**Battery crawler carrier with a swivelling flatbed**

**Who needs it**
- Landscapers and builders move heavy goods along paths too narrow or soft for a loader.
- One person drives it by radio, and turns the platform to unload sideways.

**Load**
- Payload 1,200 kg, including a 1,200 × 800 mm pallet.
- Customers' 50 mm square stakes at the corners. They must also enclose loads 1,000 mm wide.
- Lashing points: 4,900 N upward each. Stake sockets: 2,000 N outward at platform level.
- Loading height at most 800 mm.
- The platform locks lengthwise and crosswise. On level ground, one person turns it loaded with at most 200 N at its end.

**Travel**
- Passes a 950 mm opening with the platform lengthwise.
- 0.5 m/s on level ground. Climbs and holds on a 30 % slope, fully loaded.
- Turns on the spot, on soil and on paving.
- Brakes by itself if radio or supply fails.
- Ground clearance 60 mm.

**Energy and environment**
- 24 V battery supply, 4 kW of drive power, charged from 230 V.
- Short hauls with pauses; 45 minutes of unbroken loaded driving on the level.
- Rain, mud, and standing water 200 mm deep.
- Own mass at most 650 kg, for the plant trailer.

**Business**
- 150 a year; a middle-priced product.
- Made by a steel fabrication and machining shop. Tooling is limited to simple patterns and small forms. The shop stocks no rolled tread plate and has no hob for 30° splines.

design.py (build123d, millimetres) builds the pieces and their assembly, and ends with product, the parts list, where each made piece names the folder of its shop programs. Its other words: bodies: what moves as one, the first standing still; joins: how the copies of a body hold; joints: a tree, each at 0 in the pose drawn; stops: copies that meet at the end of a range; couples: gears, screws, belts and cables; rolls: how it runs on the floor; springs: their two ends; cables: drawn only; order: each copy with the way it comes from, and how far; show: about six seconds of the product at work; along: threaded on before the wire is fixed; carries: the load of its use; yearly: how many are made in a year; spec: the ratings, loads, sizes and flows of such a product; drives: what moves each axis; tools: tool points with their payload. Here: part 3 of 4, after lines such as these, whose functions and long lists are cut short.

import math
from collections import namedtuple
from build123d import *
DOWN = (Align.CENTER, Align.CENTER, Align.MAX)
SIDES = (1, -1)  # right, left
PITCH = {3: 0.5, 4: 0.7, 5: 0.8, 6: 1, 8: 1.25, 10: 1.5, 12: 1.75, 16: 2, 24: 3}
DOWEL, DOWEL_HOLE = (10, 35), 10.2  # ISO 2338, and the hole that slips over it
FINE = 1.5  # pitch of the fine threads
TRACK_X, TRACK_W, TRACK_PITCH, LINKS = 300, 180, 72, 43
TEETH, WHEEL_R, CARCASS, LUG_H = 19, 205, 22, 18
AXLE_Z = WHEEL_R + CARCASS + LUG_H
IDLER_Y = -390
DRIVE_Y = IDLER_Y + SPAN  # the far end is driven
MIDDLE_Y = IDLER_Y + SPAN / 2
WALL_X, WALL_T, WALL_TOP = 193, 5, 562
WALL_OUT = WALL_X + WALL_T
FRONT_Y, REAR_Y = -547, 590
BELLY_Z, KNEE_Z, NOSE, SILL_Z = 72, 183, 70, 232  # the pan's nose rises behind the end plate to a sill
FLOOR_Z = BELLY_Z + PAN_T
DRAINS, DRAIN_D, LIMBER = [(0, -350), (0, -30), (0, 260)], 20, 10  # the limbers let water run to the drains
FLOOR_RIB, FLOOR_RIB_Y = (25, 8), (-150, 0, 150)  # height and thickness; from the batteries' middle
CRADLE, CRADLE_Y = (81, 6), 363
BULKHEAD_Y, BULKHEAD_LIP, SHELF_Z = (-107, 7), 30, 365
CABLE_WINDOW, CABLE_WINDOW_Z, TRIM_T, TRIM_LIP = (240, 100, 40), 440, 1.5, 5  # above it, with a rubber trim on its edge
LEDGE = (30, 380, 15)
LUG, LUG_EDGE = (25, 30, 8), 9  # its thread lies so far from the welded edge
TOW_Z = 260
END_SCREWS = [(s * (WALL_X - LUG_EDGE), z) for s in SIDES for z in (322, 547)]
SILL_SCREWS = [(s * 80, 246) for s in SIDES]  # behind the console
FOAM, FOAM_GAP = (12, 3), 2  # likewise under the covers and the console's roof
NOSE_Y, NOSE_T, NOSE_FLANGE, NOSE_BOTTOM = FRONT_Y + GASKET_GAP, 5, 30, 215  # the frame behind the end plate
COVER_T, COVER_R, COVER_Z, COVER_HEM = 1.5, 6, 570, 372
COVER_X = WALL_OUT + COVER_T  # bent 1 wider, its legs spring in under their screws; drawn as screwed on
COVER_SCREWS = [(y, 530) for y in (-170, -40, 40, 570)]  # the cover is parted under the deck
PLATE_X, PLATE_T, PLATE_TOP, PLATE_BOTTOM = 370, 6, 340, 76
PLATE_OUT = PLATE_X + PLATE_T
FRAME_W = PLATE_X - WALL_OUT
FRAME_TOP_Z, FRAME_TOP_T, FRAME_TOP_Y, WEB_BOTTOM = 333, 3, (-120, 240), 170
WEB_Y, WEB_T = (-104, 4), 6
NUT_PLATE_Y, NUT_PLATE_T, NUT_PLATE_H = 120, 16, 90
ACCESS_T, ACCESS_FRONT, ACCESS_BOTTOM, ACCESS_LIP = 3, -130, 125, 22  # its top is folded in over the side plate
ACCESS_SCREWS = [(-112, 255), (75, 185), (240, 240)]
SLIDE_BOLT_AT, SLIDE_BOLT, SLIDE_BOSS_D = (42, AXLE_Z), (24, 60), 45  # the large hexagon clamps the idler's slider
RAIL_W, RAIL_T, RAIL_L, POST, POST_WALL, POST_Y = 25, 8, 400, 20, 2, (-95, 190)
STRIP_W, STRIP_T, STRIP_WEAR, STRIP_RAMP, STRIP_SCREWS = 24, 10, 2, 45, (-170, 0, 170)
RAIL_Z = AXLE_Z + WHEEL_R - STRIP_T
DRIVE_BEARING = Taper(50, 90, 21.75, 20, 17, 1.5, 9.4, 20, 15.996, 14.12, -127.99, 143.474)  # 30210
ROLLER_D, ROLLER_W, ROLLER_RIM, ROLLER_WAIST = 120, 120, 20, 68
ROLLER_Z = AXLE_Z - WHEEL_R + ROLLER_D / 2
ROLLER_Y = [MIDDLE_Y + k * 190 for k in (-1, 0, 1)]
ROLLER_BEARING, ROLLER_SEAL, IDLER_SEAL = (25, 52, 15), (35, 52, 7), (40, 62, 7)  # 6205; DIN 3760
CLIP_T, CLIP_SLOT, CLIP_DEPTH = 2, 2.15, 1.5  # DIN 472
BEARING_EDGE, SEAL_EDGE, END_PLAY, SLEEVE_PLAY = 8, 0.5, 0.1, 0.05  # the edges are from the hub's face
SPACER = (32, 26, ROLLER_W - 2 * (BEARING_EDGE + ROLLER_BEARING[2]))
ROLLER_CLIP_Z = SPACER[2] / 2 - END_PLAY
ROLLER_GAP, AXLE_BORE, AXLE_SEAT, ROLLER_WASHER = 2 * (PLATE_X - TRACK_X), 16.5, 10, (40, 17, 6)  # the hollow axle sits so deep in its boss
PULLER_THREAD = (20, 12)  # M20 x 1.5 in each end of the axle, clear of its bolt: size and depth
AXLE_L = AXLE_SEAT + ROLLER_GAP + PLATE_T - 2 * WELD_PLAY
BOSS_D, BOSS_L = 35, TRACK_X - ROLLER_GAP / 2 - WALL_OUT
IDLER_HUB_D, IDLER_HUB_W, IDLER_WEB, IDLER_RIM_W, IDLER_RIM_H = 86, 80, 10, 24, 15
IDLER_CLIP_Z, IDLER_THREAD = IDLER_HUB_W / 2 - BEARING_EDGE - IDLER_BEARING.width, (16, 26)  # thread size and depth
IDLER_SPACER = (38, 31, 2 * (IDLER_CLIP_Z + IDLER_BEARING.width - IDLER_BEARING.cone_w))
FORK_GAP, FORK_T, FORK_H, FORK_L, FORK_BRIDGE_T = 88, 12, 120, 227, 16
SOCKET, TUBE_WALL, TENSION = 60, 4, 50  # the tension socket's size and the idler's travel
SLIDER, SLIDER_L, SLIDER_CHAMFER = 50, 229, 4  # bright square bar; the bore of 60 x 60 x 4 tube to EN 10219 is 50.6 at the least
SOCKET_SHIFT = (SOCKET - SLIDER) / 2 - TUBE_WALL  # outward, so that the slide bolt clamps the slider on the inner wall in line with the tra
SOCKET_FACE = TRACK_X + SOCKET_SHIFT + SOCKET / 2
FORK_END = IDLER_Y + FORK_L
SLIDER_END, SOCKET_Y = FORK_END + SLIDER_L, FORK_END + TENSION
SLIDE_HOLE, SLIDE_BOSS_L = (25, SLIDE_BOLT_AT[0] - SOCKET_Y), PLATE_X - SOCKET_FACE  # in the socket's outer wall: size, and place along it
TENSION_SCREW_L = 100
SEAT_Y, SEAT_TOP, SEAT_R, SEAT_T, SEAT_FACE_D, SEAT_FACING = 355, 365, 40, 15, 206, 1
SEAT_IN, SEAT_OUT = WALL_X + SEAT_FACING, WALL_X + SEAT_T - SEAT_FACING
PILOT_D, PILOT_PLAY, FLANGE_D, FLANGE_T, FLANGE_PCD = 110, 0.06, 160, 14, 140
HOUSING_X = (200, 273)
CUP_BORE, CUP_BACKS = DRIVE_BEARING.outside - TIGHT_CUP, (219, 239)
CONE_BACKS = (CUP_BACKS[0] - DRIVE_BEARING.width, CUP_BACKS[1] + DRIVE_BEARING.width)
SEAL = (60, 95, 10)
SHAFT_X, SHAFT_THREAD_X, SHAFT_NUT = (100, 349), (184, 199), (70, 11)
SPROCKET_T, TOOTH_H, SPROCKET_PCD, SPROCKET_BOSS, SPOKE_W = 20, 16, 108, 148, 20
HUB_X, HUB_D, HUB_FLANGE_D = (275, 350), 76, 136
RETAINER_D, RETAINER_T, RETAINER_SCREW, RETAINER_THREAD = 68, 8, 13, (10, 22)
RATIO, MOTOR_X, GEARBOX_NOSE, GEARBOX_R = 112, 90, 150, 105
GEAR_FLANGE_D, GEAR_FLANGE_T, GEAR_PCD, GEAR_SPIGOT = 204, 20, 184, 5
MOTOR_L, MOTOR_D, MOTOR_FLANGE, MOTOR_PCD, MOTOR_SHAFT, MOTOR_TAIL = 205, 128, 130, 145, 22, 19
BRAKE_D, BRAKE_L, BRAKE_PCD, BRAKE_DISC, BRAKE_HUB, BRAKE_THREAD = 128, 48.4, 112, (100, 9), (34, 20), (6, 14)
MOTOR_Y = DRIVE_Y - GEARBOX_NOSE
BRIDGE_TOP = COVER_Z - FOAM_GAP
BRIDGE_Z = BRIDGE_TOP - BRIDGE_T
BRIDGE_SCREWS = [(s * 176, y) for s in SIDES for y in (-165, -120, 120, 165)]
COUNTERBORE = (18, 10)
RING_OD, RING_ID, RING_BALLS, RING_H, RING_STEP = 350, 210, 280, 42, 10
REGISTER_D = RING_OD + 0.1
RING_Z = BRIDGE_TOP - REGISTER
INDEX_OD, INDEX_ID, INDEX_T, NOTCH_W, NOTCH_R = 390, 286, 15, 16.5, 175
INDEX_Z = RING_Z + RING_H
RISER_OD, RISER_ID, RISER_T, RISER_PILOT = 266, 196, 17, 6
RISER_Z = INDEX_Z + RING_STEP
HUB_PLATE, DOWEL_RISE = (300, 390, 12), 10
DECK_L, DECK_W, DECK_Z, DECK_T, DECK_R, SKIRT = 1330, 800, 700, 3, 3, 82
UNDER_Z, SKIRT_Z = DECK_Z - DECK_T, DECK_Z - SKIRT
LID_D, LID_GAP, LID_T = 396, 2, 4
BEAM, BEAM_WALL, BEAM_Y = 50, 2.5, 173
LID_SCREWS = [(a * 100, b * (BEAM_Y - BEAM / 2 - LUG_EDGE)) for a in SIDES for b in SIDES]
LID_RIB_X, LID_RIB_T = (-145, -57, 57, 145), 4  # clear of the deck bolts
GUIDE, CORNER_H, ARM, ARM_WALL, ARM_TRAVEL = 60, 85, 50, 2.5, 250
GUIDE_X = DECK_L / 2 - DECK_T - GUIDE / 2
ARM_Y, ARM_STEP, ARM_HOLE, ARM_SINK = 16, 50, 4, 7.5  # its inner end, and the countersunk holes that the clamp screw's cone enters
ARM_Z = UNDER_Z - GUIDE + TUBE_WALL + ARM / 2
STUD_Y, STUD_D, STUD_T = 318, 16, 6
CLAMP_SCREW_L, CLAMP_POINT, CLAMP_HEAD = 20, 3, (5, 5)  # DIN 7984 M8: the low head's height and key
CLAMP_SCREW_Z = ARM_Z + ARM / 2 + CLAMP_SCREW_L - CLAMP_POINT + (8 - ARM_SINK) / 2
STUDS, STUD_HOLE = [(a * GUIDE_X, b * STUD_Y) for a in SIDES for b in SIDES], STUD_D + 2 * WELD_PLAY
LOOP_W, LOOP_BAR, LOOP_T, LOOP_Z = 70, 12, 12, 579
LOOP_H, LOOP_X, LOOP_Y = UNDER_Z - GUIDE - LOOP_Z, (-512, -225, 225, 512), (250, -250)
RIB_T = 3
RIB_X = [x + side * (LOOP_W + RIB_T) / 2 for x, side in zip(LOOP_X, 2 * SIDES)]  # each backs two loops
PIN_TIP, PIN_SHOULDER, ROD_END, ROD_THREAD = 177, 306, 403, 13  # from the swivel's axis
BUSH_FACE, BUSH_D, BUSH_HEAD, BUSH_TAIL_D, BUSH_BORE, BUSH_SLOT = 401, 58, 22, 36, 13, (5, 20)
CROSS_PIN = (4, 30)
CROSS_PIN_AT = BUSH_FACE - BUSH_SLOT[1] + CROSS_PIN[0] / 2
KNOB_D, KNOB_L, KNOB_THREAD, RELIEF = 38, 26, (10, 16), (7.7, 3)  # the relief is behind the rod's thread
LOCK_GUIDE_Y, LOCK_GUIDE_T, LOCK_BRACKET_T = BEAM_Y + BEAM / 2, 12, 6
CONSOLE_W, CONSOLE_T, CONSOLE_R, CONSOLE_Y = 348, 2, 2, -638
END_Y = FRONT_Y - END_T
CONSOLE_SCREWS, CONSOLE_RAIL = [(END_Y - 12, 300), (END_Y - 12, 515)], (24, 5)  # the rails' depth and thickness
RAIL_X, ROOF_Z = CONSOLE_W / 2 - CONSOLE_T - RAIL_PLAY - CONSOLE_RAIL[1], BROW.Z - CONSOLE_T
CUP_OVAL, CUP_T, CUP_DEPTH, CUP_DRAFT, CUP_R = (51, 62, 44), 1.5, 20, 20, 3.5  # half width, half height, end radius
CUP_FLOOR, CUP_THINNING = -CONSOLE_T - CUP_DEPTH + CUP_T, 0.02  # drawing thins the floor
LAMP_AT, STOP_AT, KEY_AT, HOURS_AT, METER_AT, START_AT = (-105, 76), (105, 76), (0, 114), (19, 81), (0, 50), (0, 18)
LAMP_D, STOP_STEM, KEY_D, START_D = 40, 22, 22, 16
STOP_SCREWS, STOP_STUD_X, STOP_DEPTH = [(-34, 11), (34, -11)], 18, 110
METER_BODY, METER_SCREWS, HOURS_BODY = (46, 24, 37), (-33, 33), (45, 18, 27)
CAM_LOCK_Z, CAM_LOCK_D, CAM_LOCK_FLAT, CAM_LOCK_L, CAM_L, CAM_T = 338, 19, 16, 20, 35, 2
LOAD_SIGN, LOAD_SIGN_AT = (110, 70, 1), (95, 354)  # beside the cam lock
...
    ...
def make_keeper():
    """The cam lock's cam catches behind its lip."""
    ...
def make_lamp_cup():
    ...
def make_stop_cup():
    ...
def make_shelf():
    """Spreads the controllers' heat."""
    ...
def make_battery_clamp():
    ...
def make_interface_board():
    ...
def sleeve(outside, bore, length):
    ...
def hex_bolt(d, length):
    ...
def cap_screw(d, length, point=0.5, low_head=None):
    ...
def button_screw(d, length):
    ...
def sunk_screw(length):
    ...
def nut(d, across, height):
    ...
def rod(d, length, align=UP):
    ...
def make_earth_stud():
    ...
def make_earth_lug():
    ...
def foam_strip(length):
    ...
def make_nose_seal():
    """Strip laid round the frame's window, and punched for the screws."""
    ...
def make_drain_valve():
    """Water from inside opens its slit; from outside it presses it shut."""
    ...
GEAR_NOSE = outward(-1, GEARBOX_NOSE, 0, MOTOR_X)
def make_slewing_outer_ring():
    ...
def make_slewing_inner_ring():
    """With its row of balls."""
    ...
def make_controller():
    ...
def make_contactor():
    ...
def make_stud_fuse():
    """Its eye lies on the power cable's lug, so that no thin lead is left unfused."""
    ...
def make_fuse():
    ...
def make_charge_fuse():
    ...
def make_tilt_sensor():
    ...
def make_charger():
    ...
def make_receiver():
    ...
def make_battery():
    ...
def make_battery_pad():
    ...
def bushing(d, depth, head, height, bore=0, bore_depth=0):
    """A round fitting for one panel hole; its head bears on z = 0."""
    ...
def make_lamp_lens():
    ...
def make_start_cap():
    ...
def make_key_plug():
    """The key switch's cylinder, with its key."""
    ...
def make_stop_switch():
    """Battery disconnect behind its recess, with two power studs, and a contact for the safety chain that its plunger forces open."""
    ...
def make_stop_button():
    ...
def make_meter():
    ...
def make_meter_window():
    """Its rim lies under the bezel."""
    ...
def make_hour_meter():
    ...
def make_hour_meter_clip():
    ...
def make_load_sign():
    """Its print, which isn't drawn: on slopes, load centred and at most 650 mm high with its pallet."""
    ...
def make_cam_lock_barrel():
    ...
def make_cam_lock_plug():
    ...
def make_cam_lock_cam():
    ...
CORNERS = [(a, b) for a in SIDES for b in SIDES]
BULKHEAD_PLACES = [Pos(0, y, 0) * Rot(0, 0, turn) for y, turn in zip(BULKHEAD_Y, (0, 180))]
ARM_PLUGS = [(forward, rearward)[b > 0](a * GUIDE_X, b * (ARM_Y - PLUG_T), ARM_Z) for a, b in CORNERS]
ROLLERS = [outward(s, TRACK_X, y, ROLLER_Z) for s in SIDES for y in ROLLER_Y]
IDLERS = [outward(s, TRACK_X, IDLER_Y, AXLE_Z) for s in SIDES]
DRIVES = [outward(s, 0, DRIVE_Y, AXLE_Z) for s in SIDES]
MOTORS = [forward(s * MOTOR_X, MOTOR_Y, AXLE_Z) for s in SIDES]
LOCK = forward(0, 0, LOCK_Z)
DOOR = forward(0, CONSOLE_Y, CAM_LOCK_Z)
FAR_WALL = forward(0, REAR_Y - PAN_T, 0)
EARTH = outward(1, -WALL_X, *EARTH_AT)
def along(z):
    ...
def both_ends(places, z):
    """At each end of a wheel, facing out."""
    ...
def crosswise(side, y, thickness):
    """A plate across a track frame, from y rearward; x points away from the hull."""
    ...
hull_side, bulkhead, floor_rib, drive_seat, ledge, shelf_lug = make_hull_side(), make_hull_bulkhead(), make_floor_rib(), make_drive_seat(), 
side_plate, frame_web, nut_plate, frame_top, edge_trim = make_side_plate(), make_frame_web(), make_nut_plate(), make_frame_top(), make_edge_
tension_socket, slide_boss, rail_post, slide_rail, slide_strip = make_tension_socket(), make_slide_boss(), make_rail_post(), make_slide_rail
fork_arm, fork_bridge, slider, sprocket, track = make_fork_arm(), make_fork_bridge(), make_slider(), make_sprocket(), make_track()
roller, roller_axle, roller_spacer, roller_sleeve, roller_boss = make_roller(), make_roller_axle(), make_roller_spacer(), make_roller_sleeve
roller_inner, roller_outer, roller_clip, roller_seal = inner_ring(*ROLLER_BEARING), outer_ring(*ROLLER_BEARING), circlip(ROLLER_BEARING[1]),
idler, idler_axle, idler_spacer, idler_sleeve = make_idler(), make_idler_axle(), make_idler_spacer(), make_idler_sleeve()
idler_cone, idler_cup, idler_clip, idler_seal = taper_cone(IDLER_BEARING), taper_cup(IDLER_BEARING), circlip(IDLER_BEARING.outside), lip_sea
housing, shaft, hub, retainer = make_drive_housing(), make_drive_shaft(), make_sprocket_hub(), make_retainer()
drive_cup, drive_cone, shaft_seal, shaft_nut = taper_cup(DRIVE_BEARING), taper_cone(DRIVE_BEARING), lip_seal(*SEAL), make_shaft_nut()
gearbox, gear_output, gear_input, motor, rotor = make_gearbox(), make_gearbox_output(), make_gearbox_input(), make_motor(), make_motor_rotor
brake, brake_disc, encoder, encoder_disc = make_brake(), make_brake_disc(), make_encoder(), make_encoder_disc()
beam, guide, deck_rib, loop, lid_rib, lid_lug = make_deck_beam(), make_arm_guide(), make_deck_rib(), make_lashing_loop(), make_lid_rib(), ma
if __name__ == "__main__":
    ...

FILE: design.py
    corner_socket, socket_floor, corner_arm, arm_plug, clamp_boss = make_corner_socket(), make_socket_floor(), make_corner_arm(), make_arm_plug(), make_clamp_boss()
    cheek, console_rail, battery, controller, drain_valve, pad = make_console_cheek(), make_console_rail(), make_battery(), make_controller(), make_drain_valve(), make_battery_pad()
    m16x180, m16x35, roller_washer, m12x35, m12x50, m12x70 = hex_bolt(16, 180), hex_bolt(16, 35), sleeve(*ROLLER_WASHER), hex_bolt(12, 35), hex_bolt(12, 50), hex_bolt(12, 70)
    m10x25, m10x20, m10x25_cap, m10x30, m8x25, m8x12 = hex_bolt(10, 25), cap_screw(10, 20), cap_screw(10, 25), cap_screw(10, 30), cap_screw(8, 25), cap_screw(8, 12)
    m6x16, m6x12, m6x10, m6x60, m5x8, m5x16, m5x12 = button_screw(6, 16), button_screw(6, 12), cap_screw(6, 10), cap_screw(6, 60), cap_screw(5, 8), sunk_screw(16), sunk_screw(12)
    m5_button, m4x16, m4x10, m4x8, m3x16, m3x12 = button_screw(5, 8), button_screw(4, 16), cap_screw(4, 10), cap_screw(4, 8), button_screw(3, 16), button_screw(3, 12)
    m4_nut, m3_nut, dowel, clamp_screw = nut(4, 7, 5), nut(3, 5.5, 4), rod(*DOWEL), cap_screw(8, CLAMP_SCREW_L, CLAMP_POINT, CLAMP_HEAD)
    tension_screw, tension_nut, slide_bolt = hex_bolt(16, TENSION_SCREW_L), nut(16, 24, 14.8), hex_bolt(*SLIDE_BOLT)
    tie_rod, tie_nut, spacer, stud_fuse = rod(8, 240, DOWN), nut(8, 13, 9.2), sleeve(6, 3.2, BOARD_LIFT), make_stud_fuse()

    assembly = Compound(children=[
        Pos() * make_hull_pan(),  # Hull pan-1
        Pos() * make_vent_hood(),  # Vent hood-1
        *[upright(s, WALL_X, WALL_T) * hull_side for s in SIDES],  # Hull side
        *[p * bulkhead for p in BULKHEAD_PLACES],  # Hull bulkhead
        *[p * rearward(0, 0, CABLE_WINDOW_Z) * edge_trim for p in BULKHEAD_PLACES],  # Edge trim
        *[forward(0, BATTERY_Y + y + FLOOR_RIB[1] / 2, FLOOR_Z) * floor_rib for y in FLOOR_RIB_Y],  # Floor rib
        forward(0, CRADLE_Y, FLOOR_Z) * make_drive_cradle(),  # Drive cradle-1
        Pos() * make_nose_frame(),  # Nose frame-1
        *[upright(s, WALL_X, SEAT_T) * drive_seat for s in SIDES],  # Drive seat
        *[Rot(0, 0, turn) * Pos(WALL_X - LEDGE[0] / 2, 0, BRIDGE_Z) * ledge for turn in (0, 180)],  # Ledge
        *[Pos(x, y, SHELF_Z - LUG[2]) * Rot(0, 0, 180 * (x < 0)) * shelf_lug for x, y in SHELF_SCREWS],  # Shelf lug
        *[upright(s, WALL_X - LOOP_T, LOOP_T, REAR_Y + LOOP_H, TOW_Z) * Rot(0, 0, 90) * loop for s in SIDES],  # Towing eye
        Pos(0, BATTERY_Y, BATTERY_Z) * make_battery_tray(),  # Battery tray-1
        *[Pos(*at, BELLY_Z) * FLIP * drain_valve for at in DRAINS],  # Drain valve
        *[upright(s, PLATE_X, PLATE_T) * side_plate for s in SIDES],  # Side plate
        *[crosswise(s, y, WEB_T) * frame_web for s in SIDES for y in WEB_Y],  # Frame web
        *[crosswise(s, NUT_PLATE_Y, NUT_PLATE_T) * nut_plate for s in SIDES],  # Nut plate
        *[Pos(s * (WALL_OUT + FRAME_W / 2), sum(FRAME_TOP_Y) / 2, FRAME_TOP_Z) * frame_top for s in SIDES],  # Frame top
        *[rearward(s * (TRACK_X + SOCKET_SHIFT), SOCKET_Y, AXLE_Z) * Rot(0, 0, 90 + 90 * s) * tension_socket for s in SIDES],  # Tension socket
        *[outward(s, SOCKET_FACE, *SLIDE_BOLT_AT) * slide_boss for s in SIDES],  # Slide boss
        *[Pos(s * TRACK_X, y, FRAME_TOP_Z + FRAME_TOP_T) * rail_post for s in SIDES for y in POST_Y],  # Rail post
        *[Pos(s * TRACK_X, MIDDLE_Y, RAIL_Z) * slide_rail for s in SIDES],  # Slide rail
        *[Pos(s * TRACK_X, MIDDLE_Y, RAIL_Z) * slide_strip for s in SIDES],  # Slide strip
        *[Pos(s * TRACK_X, MIDDLE_Y + y, AXLE_Z + WHEEL_R - STRIP_WEAR) * m5x16 for s in SIDES for y in STRIP_SCREWS],  # Strip screw
        Pos() * make_access_plate(),  # Access plate-1
        Pos() * make_left_access_plate(),  # Left access plate-1
        *[outward(s, PLATE_OUT + ACCESS_T, *at) * m8x12 for s in SIDES for at in ACCESS_SCREWS],  # Access screw
        *[outward(s, TRACK_X + SLIDER / 2 + SLIDE_BOLT[1], *SLIDE_BOLT_AT) * Rot(0, 0, 30) * slide_bolt for s in SIDES],  # Slide bolt
        *[Pos(s * TRACK_X, MIDDLE_Y, AXLE_Z) * track for s in SIDES],  # Track
        *[p * roller for p in ROLLERS],  # Roller
        *[p * along((PLATE_T - AXLE_SEAT) / 2) * roller_axle for p in ROLLERS],  # Roller axle
        *[p * along(-SPACER[2] / 2) * roller_spacer for p in ROLLERS],  # Roller spacer
        *[p * roller_inner for p in both_ends(ROLLERS, SPACER[2] / 2)],  # Roller bearing inner ring
        *[p * roller_outer for p in both_ends(ROLLERS, SPACER[2] / 2)],  # Roller bearing outer ring
        *[p * roller_clip for p in both_ends(ROLLERS, ROLLER_CLIP_Z - CLIP_T)],  # Roller circlip
        *[p * FLIP * roller_seal for p in both_ends(ROLLERS, ROLLER_W / 2 - SEAL_EDGE)],  # Roller seal
        *[p * roller_sleeve for p in both_ends(ROLLERS, ROLLER_W / 2 - BEARING_EDGE)],  # Roller sleeve
        *[p * along(WALL_OUT - TRACK_X) * roller_boss for p in ROLLERS],  # Roller boss
        *[p * along(PLATE_OUT - TRACK_X) * roller_washer for p in ROLLERS],  # Roller washer
        *[p * along(PLATE_OUT - TRACK_X + ROLLER_WASHER[2]) * m16x180 for p in ROLLERS],  # Roller bolt
        *[p * idler for p in IDLERS],  # Idler
        *[p * idler_axle for p in IDLERS],  # Idler axle
        *[p * along(-IDLER_SPACER[2] / 2) * idler_spacer for p in IDLERS],  # Idler spacer
        *[p * idler_cone for p in both_ends(IDLERS, IDLER_CLIP_Z)],  # Idler bearing inner ring
        *[p * idler_cup for p in both_ends(IDLERS, IDLER_CLIP_Z)],  # Idler bearing outer ring
        *[p * idler_clip for p in both_ends(IDLERS, IDLER_CLIP_Z - CLIP_T)],  # Idler circlip
        *[p * FLIP * idler_seal for p in both_ends(IDLERS, IDLER_HUB_W / 2 - SEAL_EDGE)],  # Idler seal
        *[p * idler_sleeve for p in both_ends(IDLERS, IDLER_HUB_W / 2 - BEARING_EDGE)],  # Idler sleeve
        *[p * m16x35 for p in both_ends(IDLERS, FORK_GAP / 2 + FORK_T)],  # Idler bolt
        *[upright(s, x, FORK_T, IDLER_Y, AXLE_Z) * fork_arm for s in SIDES for x in (TRACK_X + FORK_GAP / 2, TRACK_X - FORK_GAP / 2 - FORK_T)],  # Fork arm
        *[forward(s * TRACK_X, FORK_END, AXLE_Z) * fork_bridge for s in SIDES],  # Fork bridge
        *[rearward(s * TRACK_X, FORK_END, AXLE_Z) * slider for s in SIDES],  # Slider
        *[rearward(s * TRACK_X, SLIDER_END + TENSION_SCREW_L, AXLE_Z) * tension_screw for s in SIDES],  # Tension screw
        *[rearward(s * TRACK_X, NUT_PLATE_Y + NUT_PLATE_T, AXLE_Z) * tension_nut for s in SIDES],  # Tension lock nut
        *[p * housing for p in DRIVES],  # Drive housing
        *[p * shaft for p in DRIVES],  # Drive shaft
        *[p * q * drive_cup for p in DRIVES for q in (along(CUP_BACKS[1]), along(CUP_BACKS[0]) * FLIP)],  # Taper bearing cup
        *[p * q * drive_cone for p in DRIVES for q in (along(CUP_BACKS[1]), along(CUP_BACKS[0]) * FLIP)],  # Taper bearing cone
        *[p * along(HOUSING_X[1]) * FLIP * shaft_seal for p in DRIVES],  # Shaft seal
        *[p * along(CONE_BACKS[0] - SHAFT_NUT[1]) * shaft_nut for p in DRIVES],  # Shaft nut
        *[p * Pos(*at, SEAT_OUT + FLANGE_T) * m10x25_cap for p in DRIVES for at in FLANGE_HOLES],  # Drive screw
        *[p * Pos(*at, SEAT_OUT) * m10x30 for p in DRIVES for at in GEAR_HOLES],  # Gearbox screw
        *[p * hub for p in DRIVES],  # Sprocket hub
        *[p * along(HUB_X[1]) * retainer for p in DRIVES],  # Retainer
        *[p * Pos(*at, HUB_X[1] + RETAINER_T) * Rot(0, 0, 30) * m10x25 for p in DRIVES for at in RETAINER_HOLES],  # Retainer bolt
        *[p * along(TRACK_X - SPROCKET_T / 2) * sprocket for p in DRIVES],  # Sprocket
        *[p * Pos(*at, TRACK_X + SPROCKET_T / 2) * m12x35 for p in DRIVES for at in SPROCKET_HOLES],  # Sprocket bolt
        *[p * Rot(0, 0, 90 - 90 * s) * gearbox for p, s in zip(DRIVES, SIDES)],  # Gearbox
        *[p * gear_output for p in DRIVES],  # Gearbox output
        *[p * gear_input for p in MOTORS],  # Gearbox input
        *[p * motor for p in MOTORS],  # Motor stator
        *[p * rotor for p in MOTORS],  # Motor rotor
        *[p * Pos(*at, 12) * m8x25 for p in MOTORS for at in MOTOR_HOLES],  # Motor screw
        *[p * along(MOTOR_L) * brake for p in MOTORS],  # Brake
        *[p * along(MOTOR_L) * brake_disc for p in MOTORS],  # Brake disc
        *[p * Pos(*at, MOTOR_L + BRAKE_L) * m6x60 for p in MOTORS for at in BRAKE_HOLES],  # Brake screw
        *[p * along(MOTOR_L + BRAKE_L) * encoder for p in MOTORS],  # Encoder
        *[p * along(MOTOR_L + BRAKE_L) * encoder_disc for p in MOTORS],  # Encoder disc
        *[p * Pos(*at, MOTOR_L + BRAKE_L + FOOT_T) * m4x10 for p in MOTORS for at in ENCODER_HOLES],  # Encoder screw
        *[Pos(s * BATTERY_X, BATTERY_Y, BATTERY_Z) * battery for s in SIDES],  # Battery
        *[p * pad for s in SIDES for p in (outward(-s, -WALL_X, BATTERY_Y, PAD_Z), forward(s * BATTERY_X, BULKHEAD_Y[0], PAD_Z))],  # Battery pad
        Pos(0, BATTERY_Y, BATTERY_TOP) * make_battery_clamp(),  # Battery clamp-1
        *[Pos(0, BATTERY_Y + y, BATTERY_Z + 0.5) * FLIP * tie_rod for y in TIE_Y],  # Tie rod
        *[Pos(0, BATTERY_Y + y, CLAMP_TOP) * tie_nut for y in TIE_Y],  # Tie nut
        along(SHELF_Z) * make_shelf(),  # Shelf-1
        *[Pos(*at, SHELF_TOP) * m6x12 for at in SHELF_SCREWS],  # Shelf screw
        *[Pos(s * MOTOR_X, CONTROLLER_Y, SHELF_TOP) * controller for s in SIDES],  # Motor controller
        Pos(*CONTACTOR_AT, SHELF_TOP) * make_contactor(),  # Contactor-1
        *[Pos(*at, SHELF_TOP + STUD_H) * stud_fuse for at in about(CONTACTOR_AT, CONTACTOR_STUDS)],  # Stud fuse
        *[Pos(*at, SHELF_TOP + STUD_H + STUD_EYE_T) * m8x12 for at in about(CONTACTOR_AT, CONTACTOR_STUDS)],  # Terminal screw
        Pos(*TILT_AT, SHELF_TOP) * make_tilt_sensor(),  # Tilt sensor-1
        Pos(0, BATTERY_Y, CLAMP_TOP) * Pos(FUSE_AT) * make_fuse(),  # Main fuse-1
        Pos(0, BATTERY_Y, CLAMP_TOP) * Pos(CHARGE_FUSE_AT) * make_charge_fuse(),  # Charge fuse-1
        *[Pos(x, BATTERY_Y + y, CLAMP_TOP + FOOT_T) * m4x10 for x, y in FUSE_SCREWS],  # Fuse screw
        *[Pos(*at, SHELF_TOP + FOOT_T) * m4x10 for at in UNIT_SCREWS],  # Unit screw
        Pos(*BOARD_AT, SHELF_TOP + BOARD_LIFT) * make_interface_board(),  # Interface board-1
        *[Pos(*at, SHELF_TOP) * spacer for at in about(BOARD_AT, BOARD_HOLES)],  # Board spacer
        *[Pos(*at, SHELF_TOP + BOARD_LIFT + BOARD[2]) * m3x16 for at in about(BOARD_AT, BOARD_HOLES)],  # Board screw
        FAR_WALL * Pos(CHARGER_AT) * make_charger(),  # Charger-1
        FAR_WALL * Pos(RECEIVER_AT) * make_receiver(),  # Radio receiver-1
        *[rearward(x, REAR_Y, z) * m4x16 for x, z in WALL_SCREWS],  # Wall screw
        *[FAR_WALL * Pos(*at, FOOT_T) * m4_nut for at in WALL_SCREWS],  # Wall nut
        EARTH * make_earth_stud(),  # Earth stud-1
        EARTH * along(EARTH_COLLAR[1]) * sleeve(*EARTH_WASHER),  # Earth washer-1
        EARTH * along(EARTH_COLLAR[1] + EARTH_WASHER[2]) * make_earth_lug(),  # Earth lug-1
        EARTH * along(EARTH_COLLAR[1] + EARTH_WASHER[2] + EARTH_LUG[2]) * nut(6, 10, 7),  # Earth nut-1
        rearward(INLET_AT[0], REAR_Y, INLET_AT[1]) * bushing(INLET_D, 30, 38, 16),  # Mains inlet-1
        FAR_WALL * Pos(INLET_AT) * nut(INLET_D, 32, 5),  # Mains inlet nut-1
        rearward(AERIAL_AT[0], REAR_Y, AERIAL_AT[1]) * bushing(AERIAL_D, 15, 18, 70),  # Aerial-1
        FAR_WALL * Pos(AERIAL_AT) * nut(AERIAL_D, 16, 3),  # Aerial nut-1
        rearward(ALARM_AT[0], REAR_Y, ALARM_AT[1]) * bushing(ALARM_D, 45, 30, 12, 16, 5),  # Motion alarm-1
        FAR_WALL * Pos(ALARM_AT) * nut(ALARM_D, 27, 5),  # Motion alarm nut-1
        rearward(RESCUE_AT[0], REAR_Y, PANEL_Z) * bushing(RESCUE_D, 30, 28, 14),  # Rescue socket-1
        FAR_WALL * Pos(RESCUE_AT) * nut(RESCUE_D, 24, 5),  # Rescue socket nut-1
        along(BRIDGE_Z) * make_bridge(),  # Bridge-1
        *[Pos(*at, BRIDGE_TOP - COUNTERBORE[1]) * m10x20 for at in BRIDGE_SCREWS],  # Bridge screw
        Pos() * make_cover(),  # Cover-1
        Pos() * make_far_cover(),  # Far cover-1
        *[outward(s, COVER_X, *at) * m5_button for s in SIDES for at in COVER_SCREWS],  # Cover screw
        Pos(0, NOSE_Y + NOSE_FLANGE - FOAM[0] / 2 - 2, COVER_Z - FOAM_GAP) * foam_strip(2 * WALL_X - 2),  # Cover seal-1
        forward(0, NOSE_Y, 0) * make_nose_seal(),  # Nose seal-1
        forward(0, FRONT_Y, 0) * make_end_plate(),  # End plate-1
        *[forward(x, END_Y, z) * m6x16 for x, z in END_SCREWS + SILL_SCREWS],  # End screw
        *[upright(s, RAIL_X, CONSOLE_RAIL[1]) * console_rail for s in SIDES],  # Console rail
        Pos(0, END_Y - CONSOLE_RAIL[0] / 2, ROOF_Z - FOAM_GAP - CONSOLE_RAIL[1]) * make_drip_rail(),  # Drip rail-1
        Pos(0, END_Y - FOAM[0] / 2, ROOF_Z - FOAM_GAP) * foam_strip(2 * RAIL_X),  # Console seal-1
        Pos() * make_keeper(),  # Keeper-1
        Pos() * make_console_face(),  # Console face-1
        *[upright(s, CONSOLE_W / 2 - CONSOLE_T, CONSOLE_T) * cheek for s in SIDES],  # Console cheek
        *[outward(s, CONSOLE_W / 2, *at) * m5x8 for s in SIDES for at in CONSOLE_SCREWS],  # Console screw
        on_face(LAMP_AT, -CONSOLE_T) * make_lamp_cup(),  # Lamp cup-1
        on_face(STOP_AT, -CONSOLE_T) * make_stop_cup(),  # Stop cup-1
        on_face(LAMP_AT, CUP_FLOOR - CUP_THINNING) * bushing(LAMP_D, 35, 58, 12, 40, 8),  # Lamp-1
        on_face(LAMP_AT, CUP_FLOOR - CUP_THINNING) * make_lamp_lens(),  # Lamp lens-1
        on_face(LAMP_AT, CUP_FLOOR - CUP_T) * FLIP * nut(LAMP_D, 46, 6),  # Lamp nut-1
        on_face(STOP_AT, CUP_FLOOR - CUP_T) * make_stop_switch(),  # Stop switch-1
        on_face(STOP_AT, CUP_FLOOR - CUP_T) * make_stop_button(),  # Stop button-1
        *[on_face(at, CUP_FLOOR) * m5_button for at in about(STOP_AT, STOP_SCREWS)],  # Stop screw
        on_face(KEY_AT) * bushing(KEY_D, 45, 32, 5, 18.1, 20),  # Key switch-1
        on_face(KEY_AT) * make_key_plug(),  # Key switch plug-1
        on_face(KEY_AT, -CONSOLE_T) * FLIP * nut(KEY_D, 27, 5),  # Key switch nut-1
        on_face(START_AT) * bushing(START_D, 30, 20, 3, 13, 7),  # Start button-1
        on_face(START_AT, -2) * make_start_cap(),  # Start button cap-1
        on_face(START_AT, -CONSOLE_T) * FLIP * nut(START_D, 19, 3),  # Start button nut-1
        on_face(METER_AT) * make_meter(),  # Battery meter-1
        on_face(METER_AT, 2) * make_meter_window(),  # Battery meter window-1
        *[on_face((x, METER_AT[1]), 4) * m3x12 for x in METER_SCREWS],  # Meter screw
        *[on_face((x, METER_AT[1]), -CONSOLE_T) * FLIP * m3_nut for x in METER_SCREWS],  # Meter nut
        on_face(HOURS_AT) * make_hour_meter(),  # Hour meter-1
        on_face(HOURS_AT, -CONSOLE_T) * make_hour_meter_clip(),  # Hour meter clip-1
        forward(LOAD_SIGN_AT[0], CONSOLE_Y, LOAD_SIGN_AT[1]) * make_load_sign(),  # Load sign-1
        DOOR * make_cam_lock_barrel(),  # Cam lock barrel-1
        DOOR * make_cam_lock_plug(),  # Cam lock plug-1
        DOOR * along(-CAM_LOCK_L) * make_cam_lock_cam(),  # Cam lock cam-1
        DOOR * along(-CAM_LOCK_L - CAM_T) * FLIP * m4x8,  # Cam screw-1
        DOOR * along(-CONSOLE_T) * FLIP * nut(CAM_LOCK_D, 22, 3),  # Cam lock nut-1
        along(RING_Z) * make_slewing_outer_ring(),  # Slewing outer ring-1
        along(RING_Z) * make_slewing_inner_ring(),  # Slewing inner ring-1
        along(BRIDGE_TOP) * sleeve(RING_OD + 2 * FOAM[0], REGISTER_D, FOAM[1]),  # Ring seal-1

        along(INDEX_Z) * make_index_ring(),  # Index ring-1
        *[Pos(*at, INDEX_Z + INDEX_T) * m12x70 for at in OUTER_HOLES],  # Ring bolt
        along(RISER_Z) * make_riser(),  # Riser-1
        *[Pos(*at, INDEX_Z + INDEX_T - DOWEL[1]) * dowel for at in OUTER_DOWELS],  # Index dowel
        *[Pos(*at, RISER_Z + RISER_T + DOWEL_RISE - DOWEL[1]) * dowel for at in INNER_DOWELS],  # Deck dowel
        along(RISER_Z + RISER_T) * make_hub_plate(),  # Hub plate-1
        *[Pos(*at, RISER_Z + RISER_T + HUB_PLATE[2]) * m12x50 for at in INNER_HOLES],  # Deck bolt
        along(DECK_Z) * make_deck_plate(),  # Deck plate-1
        *[outward(1, 0, s * BEAM_Y, UNDER_Z - BEAM / 2) * beam for s in SIDES],  # Deck beam
        *[(forward, rearward)[b > 0](a * GUIDE_X, 0, UNDER_Z - GUIDE / 2) * guide for a, b in CORNERS],  # Arm guide
        *[upright(1, x - RIB_T / 2, RIB_T, 0, UNDER_Z) * deck_rib for x in RIB_X],  # Deck rib
        *[upright(1, x - LID_RIB_T / 2, LID_RIB_T, 0, UNDER_Z - BEAM) * lid_rib for x in LID_RIB_X],  # Lid rib
        *[Rot(0, 0, turn) * rearward(x, DECK_T - DECK_W / 2, LOOP_Z) * loop for turn in (0, 180) for x in LOOP_X],  # Lashing loop
        *[outward(s, DECK_L / 2 - DECK_T - LOOP_T, y, LOOP_Z) * loop for s in SIDES for y in LOOP_Y],  # Lashing loop
        along(UNDER_Z + LID_T) * make_lid(),  # Lid-1
        *[Pos(x, y, UNDER_Z - LUG[2]) * Rot(0, 0, math.copysign(90, y)) * lid_lug for x, y in LID_SCREWS],  # Lid lug
        *[Pos(*at, UNDER_Z + LID_T) * m5x12 for at in LID_SCREWS],  # Lid screw
        *[Pos(a * GUIDE_X, b * (DECK_W - GUIDE) / 2, DECK_Z) * Rot(0, 0, 90 - 90 * b) * corner_socket for a, b in CORNERS],  # Corner socket
        *[Pos(a * GUIDE_X, b * (DECK_W - GUIDE) / 2, DECK_Z - CORNER_H) * socket_floor for a, b in CORNERS],  # Socket floor
        *[(forward, rearward)[b > 0](a * GUIDE_X, b * ARM_Y, ARM_Z) * corner_arm for a, b in CORNERS],  # Corner arm
        *[p * arm_plug for p in ARM_PLUGS],  # Arm plug
        *[p * PLUG_SEAT * m6x10 for p in ARM_PLUGS],  # Arm stop screw
        *[Pos(*at, UNDER_Z) * clamp_boss for at in STUDS],  # Clamp boss
        *[Pos(*at, CLAMP_SCREW_Z) * clamp_screw for at in STUDS],  # Clamp screw
        LOCK * along(LOCK_GUIDE_Y) * make_lock_guide(),  # Lock guide-1
        LOCK * along(BUSH_FACE - BUSH_HEAD - LOCK_BRACKET_T) * make_lock_bracket(),  # Lock bracket-1
        LOCK * make_lock_bush(),  # Lock bush-1
        LOCK * make_lock_pin(),  # Lock pin-1
        LOCK * along(PIN_SHOULDER) * make_lock_spring(),  # Lock spring-1
        LOCK * outward(1, -CROSS_PIN[1] / 2, 0, CROSS_PIN_AT) * rod(*CROSS_PIN),  # Cross pin-1
        LOCK * along(ROD_END) * make_lock_knob(),  # Lock knob-1
    ])


# ---------------------------------------------------------------- the product

GREY, BLACK, RED, DECK_GREY, TREAD_GREY, ZINC = "#474e60 paint", "#17181b paint", "#d41c14 paint", "#556372 paint", "#7d8998 paint", "zinc steel"
S235, S355, DC01, C45, ALLOY = "mild steel S235", "structural steel S355", "steel DC01", "steel C45", "alloy steel 42CrMo4"


def c(name, *numbers):
    """Copies of a piece."""
    return [f"{name}-{n}" for n in numbers]


def share(name, each, k):
    """The copies that go to the k-th user of so many each."""
    return c(name, *range(each * (k - 1) + 1, each * k + 1))


def every(name, count):
    return share(name, count, 1)


def thread(d, start, end, male=False, pitch=None):
    return {"male": male, "d": d, "pitch": pitch or PITCH[d], "from": list(start), "to": list(end)}


def axial(d, start, end, male=False, pitch=None):
    return [thread(d, (0, 0, start), (0, 0, end), male, pitch)]


def threads(d, places, top, depth):
    return [thread(d, (*at, top), (*at, top - depth)) for at in places]


def made(name, material, finish, **more):
    return {name: {"folder": name.lower().replace(" ", "_"), "material": material, "finish": finish, **more}}


def bought(name, sold_as, finish, material, grams, **more):
    return {name: {"bought": sold_as, "finish": finish, "material": material, "grams": grams, **more}}


def fitting(name, sold_as, finish, grams, d, pitch, depth, nut_height):
    """A panel fitting and its nut."""
    return (bought(name, sold_as, finish, "PA6", grams, threads=axial(d, 0, -depth, True, pitch))
            | bought(f"{name} nut", f"panel lock nut M{d} x {pitch}", "black plastic", "PA6", round(d * nut_height / 70, 1), threads=axial(d, 0, nut_height, False, pitch)))


GEARBOX = "helical-bevel gearbox 112:1, splined hollow shaft DIN 5480 N 45 x 2 x 30 x 21 x 9H, 1000 N m rated, 2000 peak"
MOTOR = "brushless DC motor 24 V 2 kW at 2000 rpm, 3000 rpm at most, with Hall sensors and thermistor"
BRAKE = "spring-applied brake, size 10 with the 11 N m spring set, 24 V 30 W, bore 19, 128 x 48.4"
ENCODER = "incremental kit encoder 1024 ppr, push-on hub 14"
SLEWING_RING = "four-point ball slewing ring bearing 210 x 350 x 52, sealed"
TAPER_BEARING, IDLER_TAPER = "taper roller bearing 30210, 50 x 90 x 21.75", "taper roller bearing 30206, 30 x 62 x 17.25"
ROLLER_BALLS = "ball bearing 6205-2RS C3, 25 x 52 x 15"
STOP = "emergency stop button and battery disconnect switch 48 V 250 A, with a positively opening auxiliary contact"
KEY_SWITCH, START, LAMP = "panel key switch 22 mm, 3 positions, 2 poles, 24 V 3 A", "panel push button 16 mm, 24 V 5 A", "LED warning lamp 24 V 3 W, 40 mm"
METER, HOURS, CAM_LOCK = "battery charge meter 24 V", "LCD hour meter 24 V", "cam lock 19 x 20, cam 35, with a sealing collar"

pieces = {}
for entry in [
    *[made(n, S235, GREY) for n in ("Vent hood", "Hull bulkhead", "Ledge", "Shelf lug", "Nose frame", "End plate", "Console rail", "Drip rail", "Keeper")],
    made("Battery tray", S235, GREY, threads=threads(8, [(0, y) for y in TIE_Y], TRAY_T, TRAY_T)),
    *[made(n, S355, GREY) for n in ("Hull pan", "Hull side", "Floor rib", "Drive cradle", "Drive seat", "Bridge")],
    *[made(n, DC01, GREY) for n in ("Console face", "Console cheek", "Lamp cup", "Stop cup")],
    *[made(n, DC01, RED) for n in ("Cover", "Far cover")],
    made("Roller boss", S355, GREY, threads=axial(16, 0, BOSS_L - AXLE_SEAT)),
    made("Slide boss", S355, BLACK, threads=axial(SLIDE_BOLT[0], 0, SLIDE_BOSS_L)),
    *[made(n, S355, BLACK) for n in ("Frame web", "Tension socket", "Fork bridge", "Slider", "Retainer")],
    made("Fork arm", "high-yield steel S500MC", BLACK),
    made("Side plate", S355, BLACK, threads=threads(8, ACCESS_SCREWS, PLATE_T, PLATE_T)),
    made("Nut plate", S355, BLACK, threads=axial(16, 0, NUT_PLATE_T)),
    *[made(n, S235, BLACK) for n in ("Frame top", "Rail post", "Slide rail", "Access plate", "Left access plate", "Lock bush", "Battery clamp")],
    *[made(n, S355, ZINC) for n in ("Index ring", "Riser")],
    *[made(n, C45, BLACK) for n in ("Roller", "Drive housing")],
    made("Sprocket hub", ALLOY, BLACK),
    made("Roller axle", ALLOY, "blackened steel", threads=[t for s in SIDES for t in axial(PULLER_THREAD[0], s * AXLE_L / 2, s * (AXLE_L / 2 - PULLER_THREAD[1]), False, FINE)]),
    made("Idler axle", C45, "blackened steel"),
    *[made(n, S355, "steel") for n in ("Roller spacer", "Idler spacer")],
    *[made(n, "stainless steel 303", "stainless steel") for n in ("Roller sleeve", "Idler sleeve")],
    made("Drive shaft", ALLOY, "blackened steel", threads=axial(DRIVE_BEARING.bore, *SHAFT_THREAD_X, True, FINE)),
    made("Sprocket", "wear steel 450 HB", BLACK),
    made("Idler", "ductile iron", BLACK),
    made("Slide strip", "HDPE", "black plastic"),
    made("Shelf", "aluminium 5052-H32", "aluminium"),
    made("Interface board", "FR4", "green plastic"),
    *[made(n, S235, TREAD_GREY) for n in ("Deck plate", "Lid")],
    *[made(n, S235, DECK_GREY) for n in ("Lock guide", "Lock bracket", "Lid lug", "Socket floor", "Arm plug")],
    made("Clamp boss", S235, DECK_GREY, threads=axial(8, 0, STUD_T)),
    *[made(n, S355, DECK_GREY) for n in ("Deck beam", "Arm guide", "Deck rib", "Lid rib", "Hub plate", "Lashing loop", "Corner socket", "Corner arm")],
    made("Towing eye", S355, GREY, folder="lashing_loop"),
    made("Lock pin", C45, ZINC, threads=axial(10, ROD_END + RELIEF[1], ROD_END + ROD_THREAD, True)),
    made("Lock knob", "stainless steel 303", "polished stainless steel", threads=axial(10, 0, KNOB_THREAD[1])),
    made("Lock spring", "stainless steel 304", "stainless steel"),
    bought("Track", "rubber track 180 x 72 x 43 with steel cords and core bars", "black rubber", "rubber", 29000),
    bought("Gearbox", GEARBOX, "grey paint", "aluminium A380", 12000,
           threads=threads(10, GEAR_HOLES, SEAT_IN, GEAR_FLANGE_T) + [thread(8, *[(GEAR_NOSE * Pos(*at, z)).position for z in (0, -20)]) for at in MOTOR_HOLES]),
    bought("Gearbox output", GEARBOX, "steel", "steel", 7500),
    bought("Gearbox input", GEARBOX, "steel", "steel", 500),
    bought("Motor stator", MOTOR, "black paint", "aluminium, steel and copper", 8000, threads=threads(BRAKE_THREAD[0], BRAKE_HOLES, MOTOR_L, BRAKE_THREAD[1])),
    bought("Motor rotor", MOTOR, "steel", "steel", 3500),
    bought("Brake", BRAKE, ZINC, "steel", 2344, threads=threads(4, ENCODER_HOLES, BRAKE_L, 10)),
    bought("Brake disc", BRAKE, "black linings", "steel", 255),
    bought("Encoder", ENCODER, "black plastic", "PA6", 70),
    bought("Encoder disc", ENCODER, "aluminium", "aluminium", 20),
    bought("Slewing outer ring", SLEWING_RING, "blackened steel", "bearing steel", 9200),
    bought("Slewing inner ring", SLEWING_RING, "blackened steel", "bearing steel", 7800, threads=threads(12, INNER_HOLES, RING_H + RING_STEP, RING_H)),
    bought("Taper bearing cup", TAPER_BEARING, "ground steel", "bearing steel 100Cr6", 178),
    bought("Taper bearing cone", TAPER_BEARING, "ground steel", "bearing steel 100Cr6", 362),
    bought("Idler bearing inner ring", IDLER_TAPER, "ground steel", "bearing steel 100Cr6", 154),
    bought("Idler bearing outer ring", IDLER_TAPER, "ground steel", "bearing steel 100Cr6", 76),
    bought("Roller bearing inner ring", ROLLER_BALLS, "ground steel", "bearing steel 100Cr6", 40),
    bought("Roller bearing outer ring", ROLLER_BALLS, "ground steel", "bearing steel 100Cr6", 88),
    bought("Roller washer", "heavy washer DIN 7349 17 x 40 x 6", ZINC, "steel", 48),
    bought("Roller circlip", "bore circlip DIN 472 52 x 2", "blackened steel", "spring steel", 9),
    bought("Idler circlip", "bore circlip DIN 472 62 x 2", "blackened steel", "spring steel", 11),
    *[bought(name, "rotary shaft seal {} x {} x {}, type AS, NBR".format(*size), "black rubber", "rubber", grams)
      for name, size, grams in (("Shaft seal", SEAL, 65), ("Roller seal", ROLLER_SEAL, 14), ("Idler seal", IDLER_SEAL, 20))],
    bought("Shaft nut", "self-locking slotted shaft nut M50 x 1.5", ZINC, "steel", 140, threads=axial(DRIVE_BEARING.bore, 0, SHAFT_NUT[1], False, FINE)),
    bought("Clamp screw", "low head cap screw DIN 7984 M8 x 20 with a 90 degree cone point", ZINC, "steel", 12, threads=axial(8, 0, CLAMP_POINT - CLAMP_SCREW_L, True)),
    bought("Earth stud", "weld stud M6 x 20, ISO 13918 PT, steel 4.8, copper plated", "copper", S235, 3.7, threads=axial(6, 2, 20, True)),
    bought("Earth washer", "serrated lock washer DIN 6798 A 6.4", ZINC, "spring steel", 0.4),
    bought("Earth lug", "ring terminal M6, tinned", "tinned copper", "copper", 1.5),
    bought("Drain valve", "one-way rubber drain grommet with a slit valve, for a 20 mm hole, 4 mm panel", "black rubber", "rubber", 3),
    bought("Edge trim", "rubber edge trim, U-section 6 x 6.5 for 3 mm sheet, EPDM", "black rubber", "rubber", 18),
    bought("Nose seal", "self-adhesive foam seal strip 15 x 6, EPDM", "black foam", "EPDM foam", 17),
    *[bought(name, "self-adhesive foam seal strip 12 x 3, EPDM", "black foam", "EPDM foam", grams) for name, grams in (("Ring seal", 6), ("Cover seal", 2), ("Console seal", 2))],
    bought("Battery pad", "self-adhesive foam pad 100 x 50 x 18, EPDM", "black foam", "EPDM foam", 13),
    bought("Cross pin", "grooved pin ISO 8740 4 x 30", "bright steel", "steel", 3),
    bought("Board spacer", "aluminium spacer 6 x 3.2 x 10", "aluminium", "aluminium", 0.5),
    bought("Battery", "AGM lead-acid battery 12 V 115 Ah", "grey plastic", "PP", 32000),
    bought("Motor controller", "brushless motor controller 24 V 200 A with Hall and encoder inputs, brake and contactor outputs, and CAN", "black plastic", "aluminium", 1000),
    bought("Contactor", "line contactor 24 V coil, 250 A, with a mirror contact", "black plastic", "bakelite", 600, threads=threads(STUD_THREAD[0], CONTACTOR_STUDS, STUD_H, STUD_THREAD[1])),
    bought("Stud fuse", "blade fuse 7.5 A in a terminal-mounted holder with an M8 eye", "black plastic", "PA6-GF30", 15),
    bought("Main fuse", "slow fuse 250 A in its holder", "black plastic", "PA6-GF30", 120),
    bought("Charge fuse", "fuse 15 A in its holder", "black plastic", "PA6-GF30", 25),
    bought("Charger", "battery charger 230 V to 24 V 10 A, IP65, with mains fuse and drive interlock contact", "aluminium", "aluminium", 1400),
    bought("Radio receiver", "radio remote control receiver 24 V with stop relay, two function relays and CAN", "yellow plastic", "PC", 300),
    fitting("Mains inlet", "sealed mains inlet 250 V 10 A with earth and cap", "blue plastic", 40, INLET_D, FINE, 15, 5),
    fitting("Aerial", "stub aerial 2.4 GHz", "black rubber", 25, AERIAL_D, 1, 12, 3),
    fitting("Rescue socket", "sealed two-pole panel socket 24 V 5 A with cap", "black plastic", 20, RESCUE_D, FINE, 16, 5),
    bought("Tilt sensor", "two-axis inclinometer 24 V with CAN, IP67", "black plastic", "PA6-GF30", 60),
    fitting("Motion alarm", "panel sounder 22 mm, 24 V, 90 dB", "black plastic", 20, ALARM_D, FINE, 16, 5),
    fitting("Lamp", LAMP, "black plastic", 50, LAMP_D, FINE, 20, 6),
    bought("Lamp lens", LAMP, "#dfe8f2 plastic", "PC", 15),
    fitting("Key switch", KEY_SWITCH, "chrome", 35, KEY_D, FINE, 16, 5),
    bought("Key switch plug", KEY_SWITCH, "black plastic", "zinc alloy", 24),
    fitting("Start button", START, "chrome", 14, START_D, 1, 14, 3),
    bought("Start button cap", START, "black plastic", "PA6", 1),
    bought("Stop switch", STOP, "black plastic", "PA6-GF30", 450, threads=threads(5, STOP_SCREWS, 0, 8)),
    bought("Stop button", STOP, "#d01822 plastic", "PA6", 40),
    bought("Battery meter", METER, "black plastic", "ABS", 40),
    bought("Battery meter window", METER, "#e6e6da plastic", "PC", 3),
    bought("Hour meter", HOURS, "#9fb068 plastic", "PC", 25),
    bought("Hour meter clip", HOURS, "black plastic", "PA6", 3),
    bought("Cam lock barrel", CAM_LOCK, "black paint", "zinc die-cast", 45, threads=axial(CAM_LOCK_D, 0, -CAM_LOCK_L, True, 1)),
    bought("Cam lock plug", CAM_LOCK, "chrome", "zinc die-cast", 28, threads=axial(4, -CAM_LOCK_L - CAM_T, 10 - CAM_LOCK_L - CAM_T)),
    bought("Cam lock cam", CAM_LOCK, ZINC, "steel", 9),
    bought("Load sign", "printed aluminium sign 110 x 70 x 1, self-adhesive", "aluminium", "aluminium", 21),
    bought("Cam lock nut", CAM_LOCK, ZINC, "steel", 3, threads=axial(CAM_LOCK_D, 0, 3, False, 1)),
    *[{name: {"bought": size}} for name, size in {
        "Roller bolt": "ISO4017 M16x180", "Idler bolt": "ISO4017 M16x35", "Tension screw": "ISO4017 M16x100", "Tension lock nut": "ISO4032 M16",
        "Drive screw": "ISO4762 M10x25", "Gearbox screw": "ISO4762 M10x30", "Motor screw": "ISO4762 M8x25", "Brake screw": "ISO4762 M6x60", "Encoder screw": "ISO4762 M4x10",
        "Tie rod": "ROD M8x240", "Tie nut": "ISO7040 M8", "Terminal screw": "ISO4762 M8x12", "Shelf screw": "ISO7380 M6x12", "Unit screw": "ISO4762 M4x10", "Fuse screw": "ISO4762 M4x10", "Board screw": "ISO7380 M3x16",
        "Wall nut": "ISO10511 M4", "Earth nut": "ISO7040 M6", "Meter nut": "ISO10511 M3", "Bridge screw": "ISO4762 M10x20", "Ring bolt": "ISO4017 M12x70", "Deck bolt": "ISO4017 M12x50",
        "Index dowel": "ISO2338 10x35", "Deck dowel": "ISO2338 10x35", "Cam screw": "ISO4762 M4x8"}.items()],
    *[{name: {"bought": size, "finish": ZINC}} for name, size in {
        "Cover screw": "ISO7380 M5x8", "End screw": "ISO7380 M6x16", "Console screw": "ISO4762 M5x8", "Stop screw": "ISO7380 M5x8", "Meter screw": "ISO7380 M3x12",
        "Lid screw": "ISO10642 M5x12", "Arm stop screw": "ISO4762 M6x10", "Strip screw": "ISO10642 M5x16", "Wall screw": "ISO7380 M4x16"}.items()],
    *[{name: {"bought": size, "finish": "blackened steel"}} for name, size in {
        "Access screw": "ISO4762 M8x12", "Slide bolt": "ISO4017 M24x60", "Retainer bolt": "ISO4017 M10x25", "Sprocket bolt": "ISO4017 M12x35"}.items()],
]:
    pieces |= entry

X, Y, Z = Vector(1, 0, 0), Vector(0, 1, 0), Vector(0, 0, 1)
bodies, joins, joints, couples, stops, drives = {"frame": ["Hull pan-1"]}, [], [], [], [], []


def join(how, first, others):
    joins.extend([first, other, how] for other in others)


def joint(name, kind, on, copies, at, axis, **more):
    """A joint, and the body of that name which it moves."""
    bodies[name] = copies
    joints.append({"name": name, "type": kind, "on": on, "moves": name, "at": list(at), "axis": list(axis), **more})


def put(copies, way, travel):
    return {"put": [copies] if isinstance(copies, str) else copies, "from": list(way), "travel": travel}


def group(name, first, *steps):
    return {"group": name, "steps": [{"put": [first]}, *steps]}


def wheel_set(kind, n, out):
    """Fits a roller's or an idler's bearings with their spacer, packed with grease, and seals them in. Gives its group and what turns."""
    wheel, ends = f"{kind}-{n}", list(zip((2 * n - 1, 2 * n), (out, -out)))
    turning = [copy for part in ("bearing outer ring", "circlip", "seal") for copy in share(f"{kind} {part}", 2, n)]
    joins.extend([copy, wheel, "snap" if "circlip" in copy else "press"] for copy in turning)
    bearings = [put([f"{kind} bearing inner ring-{k}", f"{kind} bearing outer ring-{k}"], way, 70) for k, way in ends]
    return group(wheel, wheel, *[put(f"{kind} circlip-{k}", way, 50) for k, way in ends], bearings[0], put(f"{kind} spacer-{n}", -out, 130), bearings[1],
                 *[put(f"{kind} {part}-{k}", way, 30) for part in ("seal", "sleeve") for k, way in ends]), [wheel, *turning]


# Every screw without a locking nut goes in with medium threadlocker, but for the tension screws, slide bolts and clamp screws; so does the lock's knob.
# The drive housings' flanges, and the heads of the drive and gearbox screws, are set in liquid sealant, which is renewed whenever a drive comes off.
# Hull and track frames: MIG fillet welds in a jig, watertight up to the sill; the drive seats are then faced and bored in line, and so are the seats of each roller's axle.
FLOOR_RIBS, BULKHEADS, EYES = every("Floor rib", 3), every("Hull bulkhead", 2), every("Towing eye", 2)
order = [{"put": ["Hull pan-1"]}, put(["Vent hood-1", *EYES], Y, 20), put([*FLOOR_RIBS, *BULKHEADS, "Drive cradle-1", "Nose frame-1"], Z, 520), put("Battery tray-1", Z, 520)]
join("weld", "Hull pan-1", ["Vent hood-1", *EYES, *FLOOR_RIBS, *BULKHEADS, "Drive cradle-1", "Nose frame-1", *every("Hull side", 2), *every("Drive seat", 2)])
join("weld", "Battery tray-1", FLOOR_RIBS)
for n, s in enumerate(SIDES, 1):
    out, wall, seat, plate, top = X * s, f"Hull side-{n}", f"Drive seat-{n}", f"Side plate-{n}", f"Frame top-{n}"
    webs, posts, lugs, bosses = share("Frame web", 2, n), share("Rail post", 2, n), share("Shelf lug", 2, n), share("Roller boss", 3, n)
    join("weld", wall, [*FLOOR_RIBS, *BULKHEADS, "Nose frame-1", f"Ledge-{n}", lugs[0], *bosses, seat, *webs, f"Nut plate-{n}", top])
    join("weld", f"Ledge-{n}", BULKHEADS)
    join("weld", seat, ["Drive cradle-1", lugs[1]])
    join("weld", f"Tension socket-{n}", [*webs, f"Nut plate-{n}", f"Slide boss-{n}"])
    join("weld", plate, [*webs, f"Nut plate-{n}", f"Slide boss-{n}", top])
    join("weld", top, posts)
    join("weld", f"Slide rail-{n}", posts)
    order += [put(wall, out, 50), put(seat, out, 50), put(f"Ledge-{n}", Z, 50), put(lugs, Z, 250), put([*webs, *bosses], out, 200), put(f"Tension socket-{n}", -Y, 280),
              put([f"Nut plate-{n}", f"Slide boss-{n}"], out, 200), put(plate, out, 50), put(top, Z, 250), put(posts, Z, 250), put(f"Slide rail-{n}", Z, 150)]
order += [put("Earth stud-1", X, 30), put(every("Drain valve", 3), -Z, 20), put("Edge trim-1", -Y, 20), put("Edge trim-2", Y, 20)]
join("weld", "Hull side-2", ["Earth stud-1"])
join("snap", "Hull pan-1", every("Drain valve", 3))
for bulkhead_copy, trim_copy in zip(BULKHEADS, every("Edge trim", 2)):
    join("snap", bulkhead_copy, [trim_copy])

# Rollers: the axle carries the load in side plate and boss; the bolt, at 100 N m, clamps sleeves, inner rings and spacer between the two
for n, (s, side) in enumerate(zip(SIDES, ("right", "left")), 1):
    out = X * s
    for k, y in enumerate(ROLLER_Y, 1):
        m = 3 * (n - 1) + k
        built, turning = wheel_set("Roller", m, out)
        joint(f"{side} roller {k}", "hinge", "frame", turning, (s * TRACK_X, y, ROLLER_Z), X)
        couples.append({"follows": f"{side} roller {k}", "drive": f"{side} idler", "between": [f"Roller-{m}", f"Idler-{n}"], "belt": f"Track-{n}"})
        order += [built, put(f"@Roller-{m}", -Z, 160), put(f"Roller axle-{m}", out, 170), put(f"Roller washer-{m}", out, 20), put(f"Roller bolt-{m}", out, 200)]

# Drives, idlers and tracks
# The motor gives 9.55 N m: 960 at the sprocket, through 112:1 at 90 %. The controller allows 160 A, 1,540 N m, for a minute; the tracks slip at 1,510.
# At 1,775 kg with the rated load, climbing 20 degrees takes 830 N m, and turning on the spot 1,010 on soil and 1,280 on dry concrete.
# Holding on that slope takes 650. The brake gives 1,230 without the gears' friction: 1.9 times as much, and 1.5 times if it is a fifth low.
# From 10 degrees the tilt sensor holds the speed to 0.1 m/s, and beyond 20 it allows only the way back. The controllers ramp each stop, at 0.4 m/s2 on such a slope and 1.5 on
# the level, and then close the brakes. If the supply fails, the brakes stop it at once: with the load's centre 400 above the deck, 0.1 m/s down 20 degrees leaves 6 J for
# pitching, of the 63 that would tip it; full speed on the level leaves 330 of 1,550.
BACKED_OFF = 360 * TENSION / PITCH[16]  # the turn of a tension screw that lets the track come off
for n, (s, side) in enumerate(zip(SIDES, ("right", "left")), 1):
    out, drive, tension, track_copy = X * s, f"{side} drive", f"{side} tension", f"Track-{n}"
    order += [put(f"Slide strip-{n}", Z, 150), put(share("Strip screw", 3, n), Z, 30)]

    arms = share("Fork arm", 2, n)
    join("weld", f"Fork bridge-{n}", [*arms, f"Slider-{n}"])  # with wire that matches the arms' 500 MPa
    built, turning = wheel_set("Idler", n, out)
    on_screw = {"at": (s * TRACK_X, NUT_PLATE_Y, AXLE_Z), "axis": Y, "pitch": PITCH[16], "holds_by": [f"Tension lock nut-{n}", f"Nut plate-{n}"]}
    joint(f"{side} tension screw", "screw", "frame", [f"Tension screw-{n}"], range=[0, BACKED_OFF], after={f"{side} lock nut": 180}, **on_screw)
    joint(f"{side} lock nut", "screw", f"{side} tension screw", [f"Tension lock nut-{n}"], range=[0, 720], **on_screw)
    joint(f"{side} slide bolt", "screw", "frame", [f"Slide bolt-{n}"], (s * PLATE_X, *SLIDE_BOLT_AT), out, pitch=PITCH[SLIDE_BOLT[0]], range=[0, 15 * 360], comes_out=True,
          holds_by=[f"Slide bolt-{n}", f"Slider-{n}"])
    joint(tension, "slide", "frame", [f"Slider-{n}", f"Fork bridge-{n}", *arms, f"Idler axle-{n}", f"Idler spacer-{n}", *[copy for p in ("bearing inner ring", "sleeve", "bolt") for copy in share(f"Idler {p}", 2, n)]],
          (s * TRACK_X, FORK_END, AXLE_Z), Y, range=[0, TENSION], after={f"{side} slide bolt": 360, f"{side} tension screw": BACKED_OFF}, holds_by=[f"Slide bolt-{n}", f"Slider-{n}"])
    joint(f"{side} idler", "hinge", tension, turning, (s * TRACK_X, IDLER_Y, AXLE_Z), X)
    couples.append({"follows": f"{side} idler", "drive": drive, "between": [f"Idler-{n}", f"Sprocket-{n}"], "belt": track_copy})
    order += [
        built, {"group": f"{side} wheel", "steps": [{"put": [f"@Idler-{n}"]}, put(f"Idler axle-{n}", out, 100)]},
        group(f"{side} fork", f"Fork bridge-{n}", put(arms, -Y, 40), put(f"Slider-{n}", Y, 30), put(f"@{side} wheel", -Y, 300),
              put(f"Idler bolt-{2 * n - 1}", out, 40), put(f"Idler bolt-{2 * n}", -out, 40)),
        put(f"@{side} fork", -Y, 700),
        group(f"{side} tension screw", f"Tension screw-{n}", put(f"Tension lock nut-{n}", -Y, 100)),
        put(f"@{side} tension screw", Y, 220)]

    cups, cones = share("Taper bearing cup", 2, n), share("Taper bearing cone", 2, n)
    join("press", f"Drive housing-{n}", [*cups, f"Shaft seal-{n}"])
    join("press", f"Drive shaft-{n}", cones)
    join("press", f"Motor rotor-{n}", [f"Encoder disc-{n}"])
    joint(drive, "hinge", "frame", [f"{p}-{n}" for p in ("Sprocket", "Sprocket hub", "Drive shaft", "Shaft nut", "Retainer", "Gearbox output")]
          + cones + share("Retainer bolt", 2, n) + share("Sprocket bolt", 6, n), (s * TRACK_X, DRIVE_Y, AXLE_Z), X)
    joint(f"{side} rotor", "hinge", "frame", [f"{p}-{n}" for p in ("Motor rotor", "Gearbox input", "Brake disc", "Encoder disc")], (s * MOTOR_X, MOTOR_Y, AXLE_Z), Y)
    couples.append({"follows": f"{side} rotor", "drive": drive, "ratio": s * RATIO, "between": [f"Gearbox input-{n}", f"Gearbox output-{n}"], "unit": True})
    drives.append({"joint": drive, "by": [f"Motor stator-{n}", f"Motor rotor-{n}"], "rated": 960, "peak": 1540, "speed": 160, "brake": True})
    order += [
        {"group": f"{side} gearmotor", "steps": [
            {"put": [f"Gearbox-{n}", f"Gearbox output-{n}", f"Gearbox input-{n}"]}, put([f"Motor stator-{n}", f"Motor rotor-{n}"], -Y, 70), put(share("Motor screw", 4, n), -Y, 40),
            put([f"Brake-{n}", f"Brake disc-{n}"], -Y, 80), put(share("Brake screw", 3, n), -Y, 70), put([f"Encoder-{n}", f"Encoder disc-{n}"], -Y, 40), put(share("Encoder screw", 2, n), -Y, 30)]},
        {"put": [f"@{side} gearmotor"], "path": [list(-out * 33), [0, 0, 450]]}, put(share("Gearbox screw", 8, n), out, 60),
        group(f"{side} final drive", f"Drive housing-{n}", put([cups[0], cones[0]], out, 50), put(f"Shaft seal-{n}", out, 20), put(f"Drive shaft-{n}", out, 220),
              put([cups[1], cones[1]], -out, 170), put(f"Shaft nut-{n}", -out, 140)),
        put(f"@{side} final drive", out, 330), put(share("Drive screw", 8, n), out, 60),
        put(f"Sprocket hub-{n}", out, 120), put(f"Retainer-{n}", out, 30), put(share("Retainer bolt", 2, n), out, 40), put(f"Sprocket-{n}", out, 110), put(share("Sprocket bolt", 6, n), out, 60),
        {"put": [track_copy], "in_place": "wound"}, put(("Access plate-1", "Left access plate-1")[s < 0], out, 40), put(share("Access screw", 3, n), out, 30), put(f"Slide bolt-{n}", out, 70)]
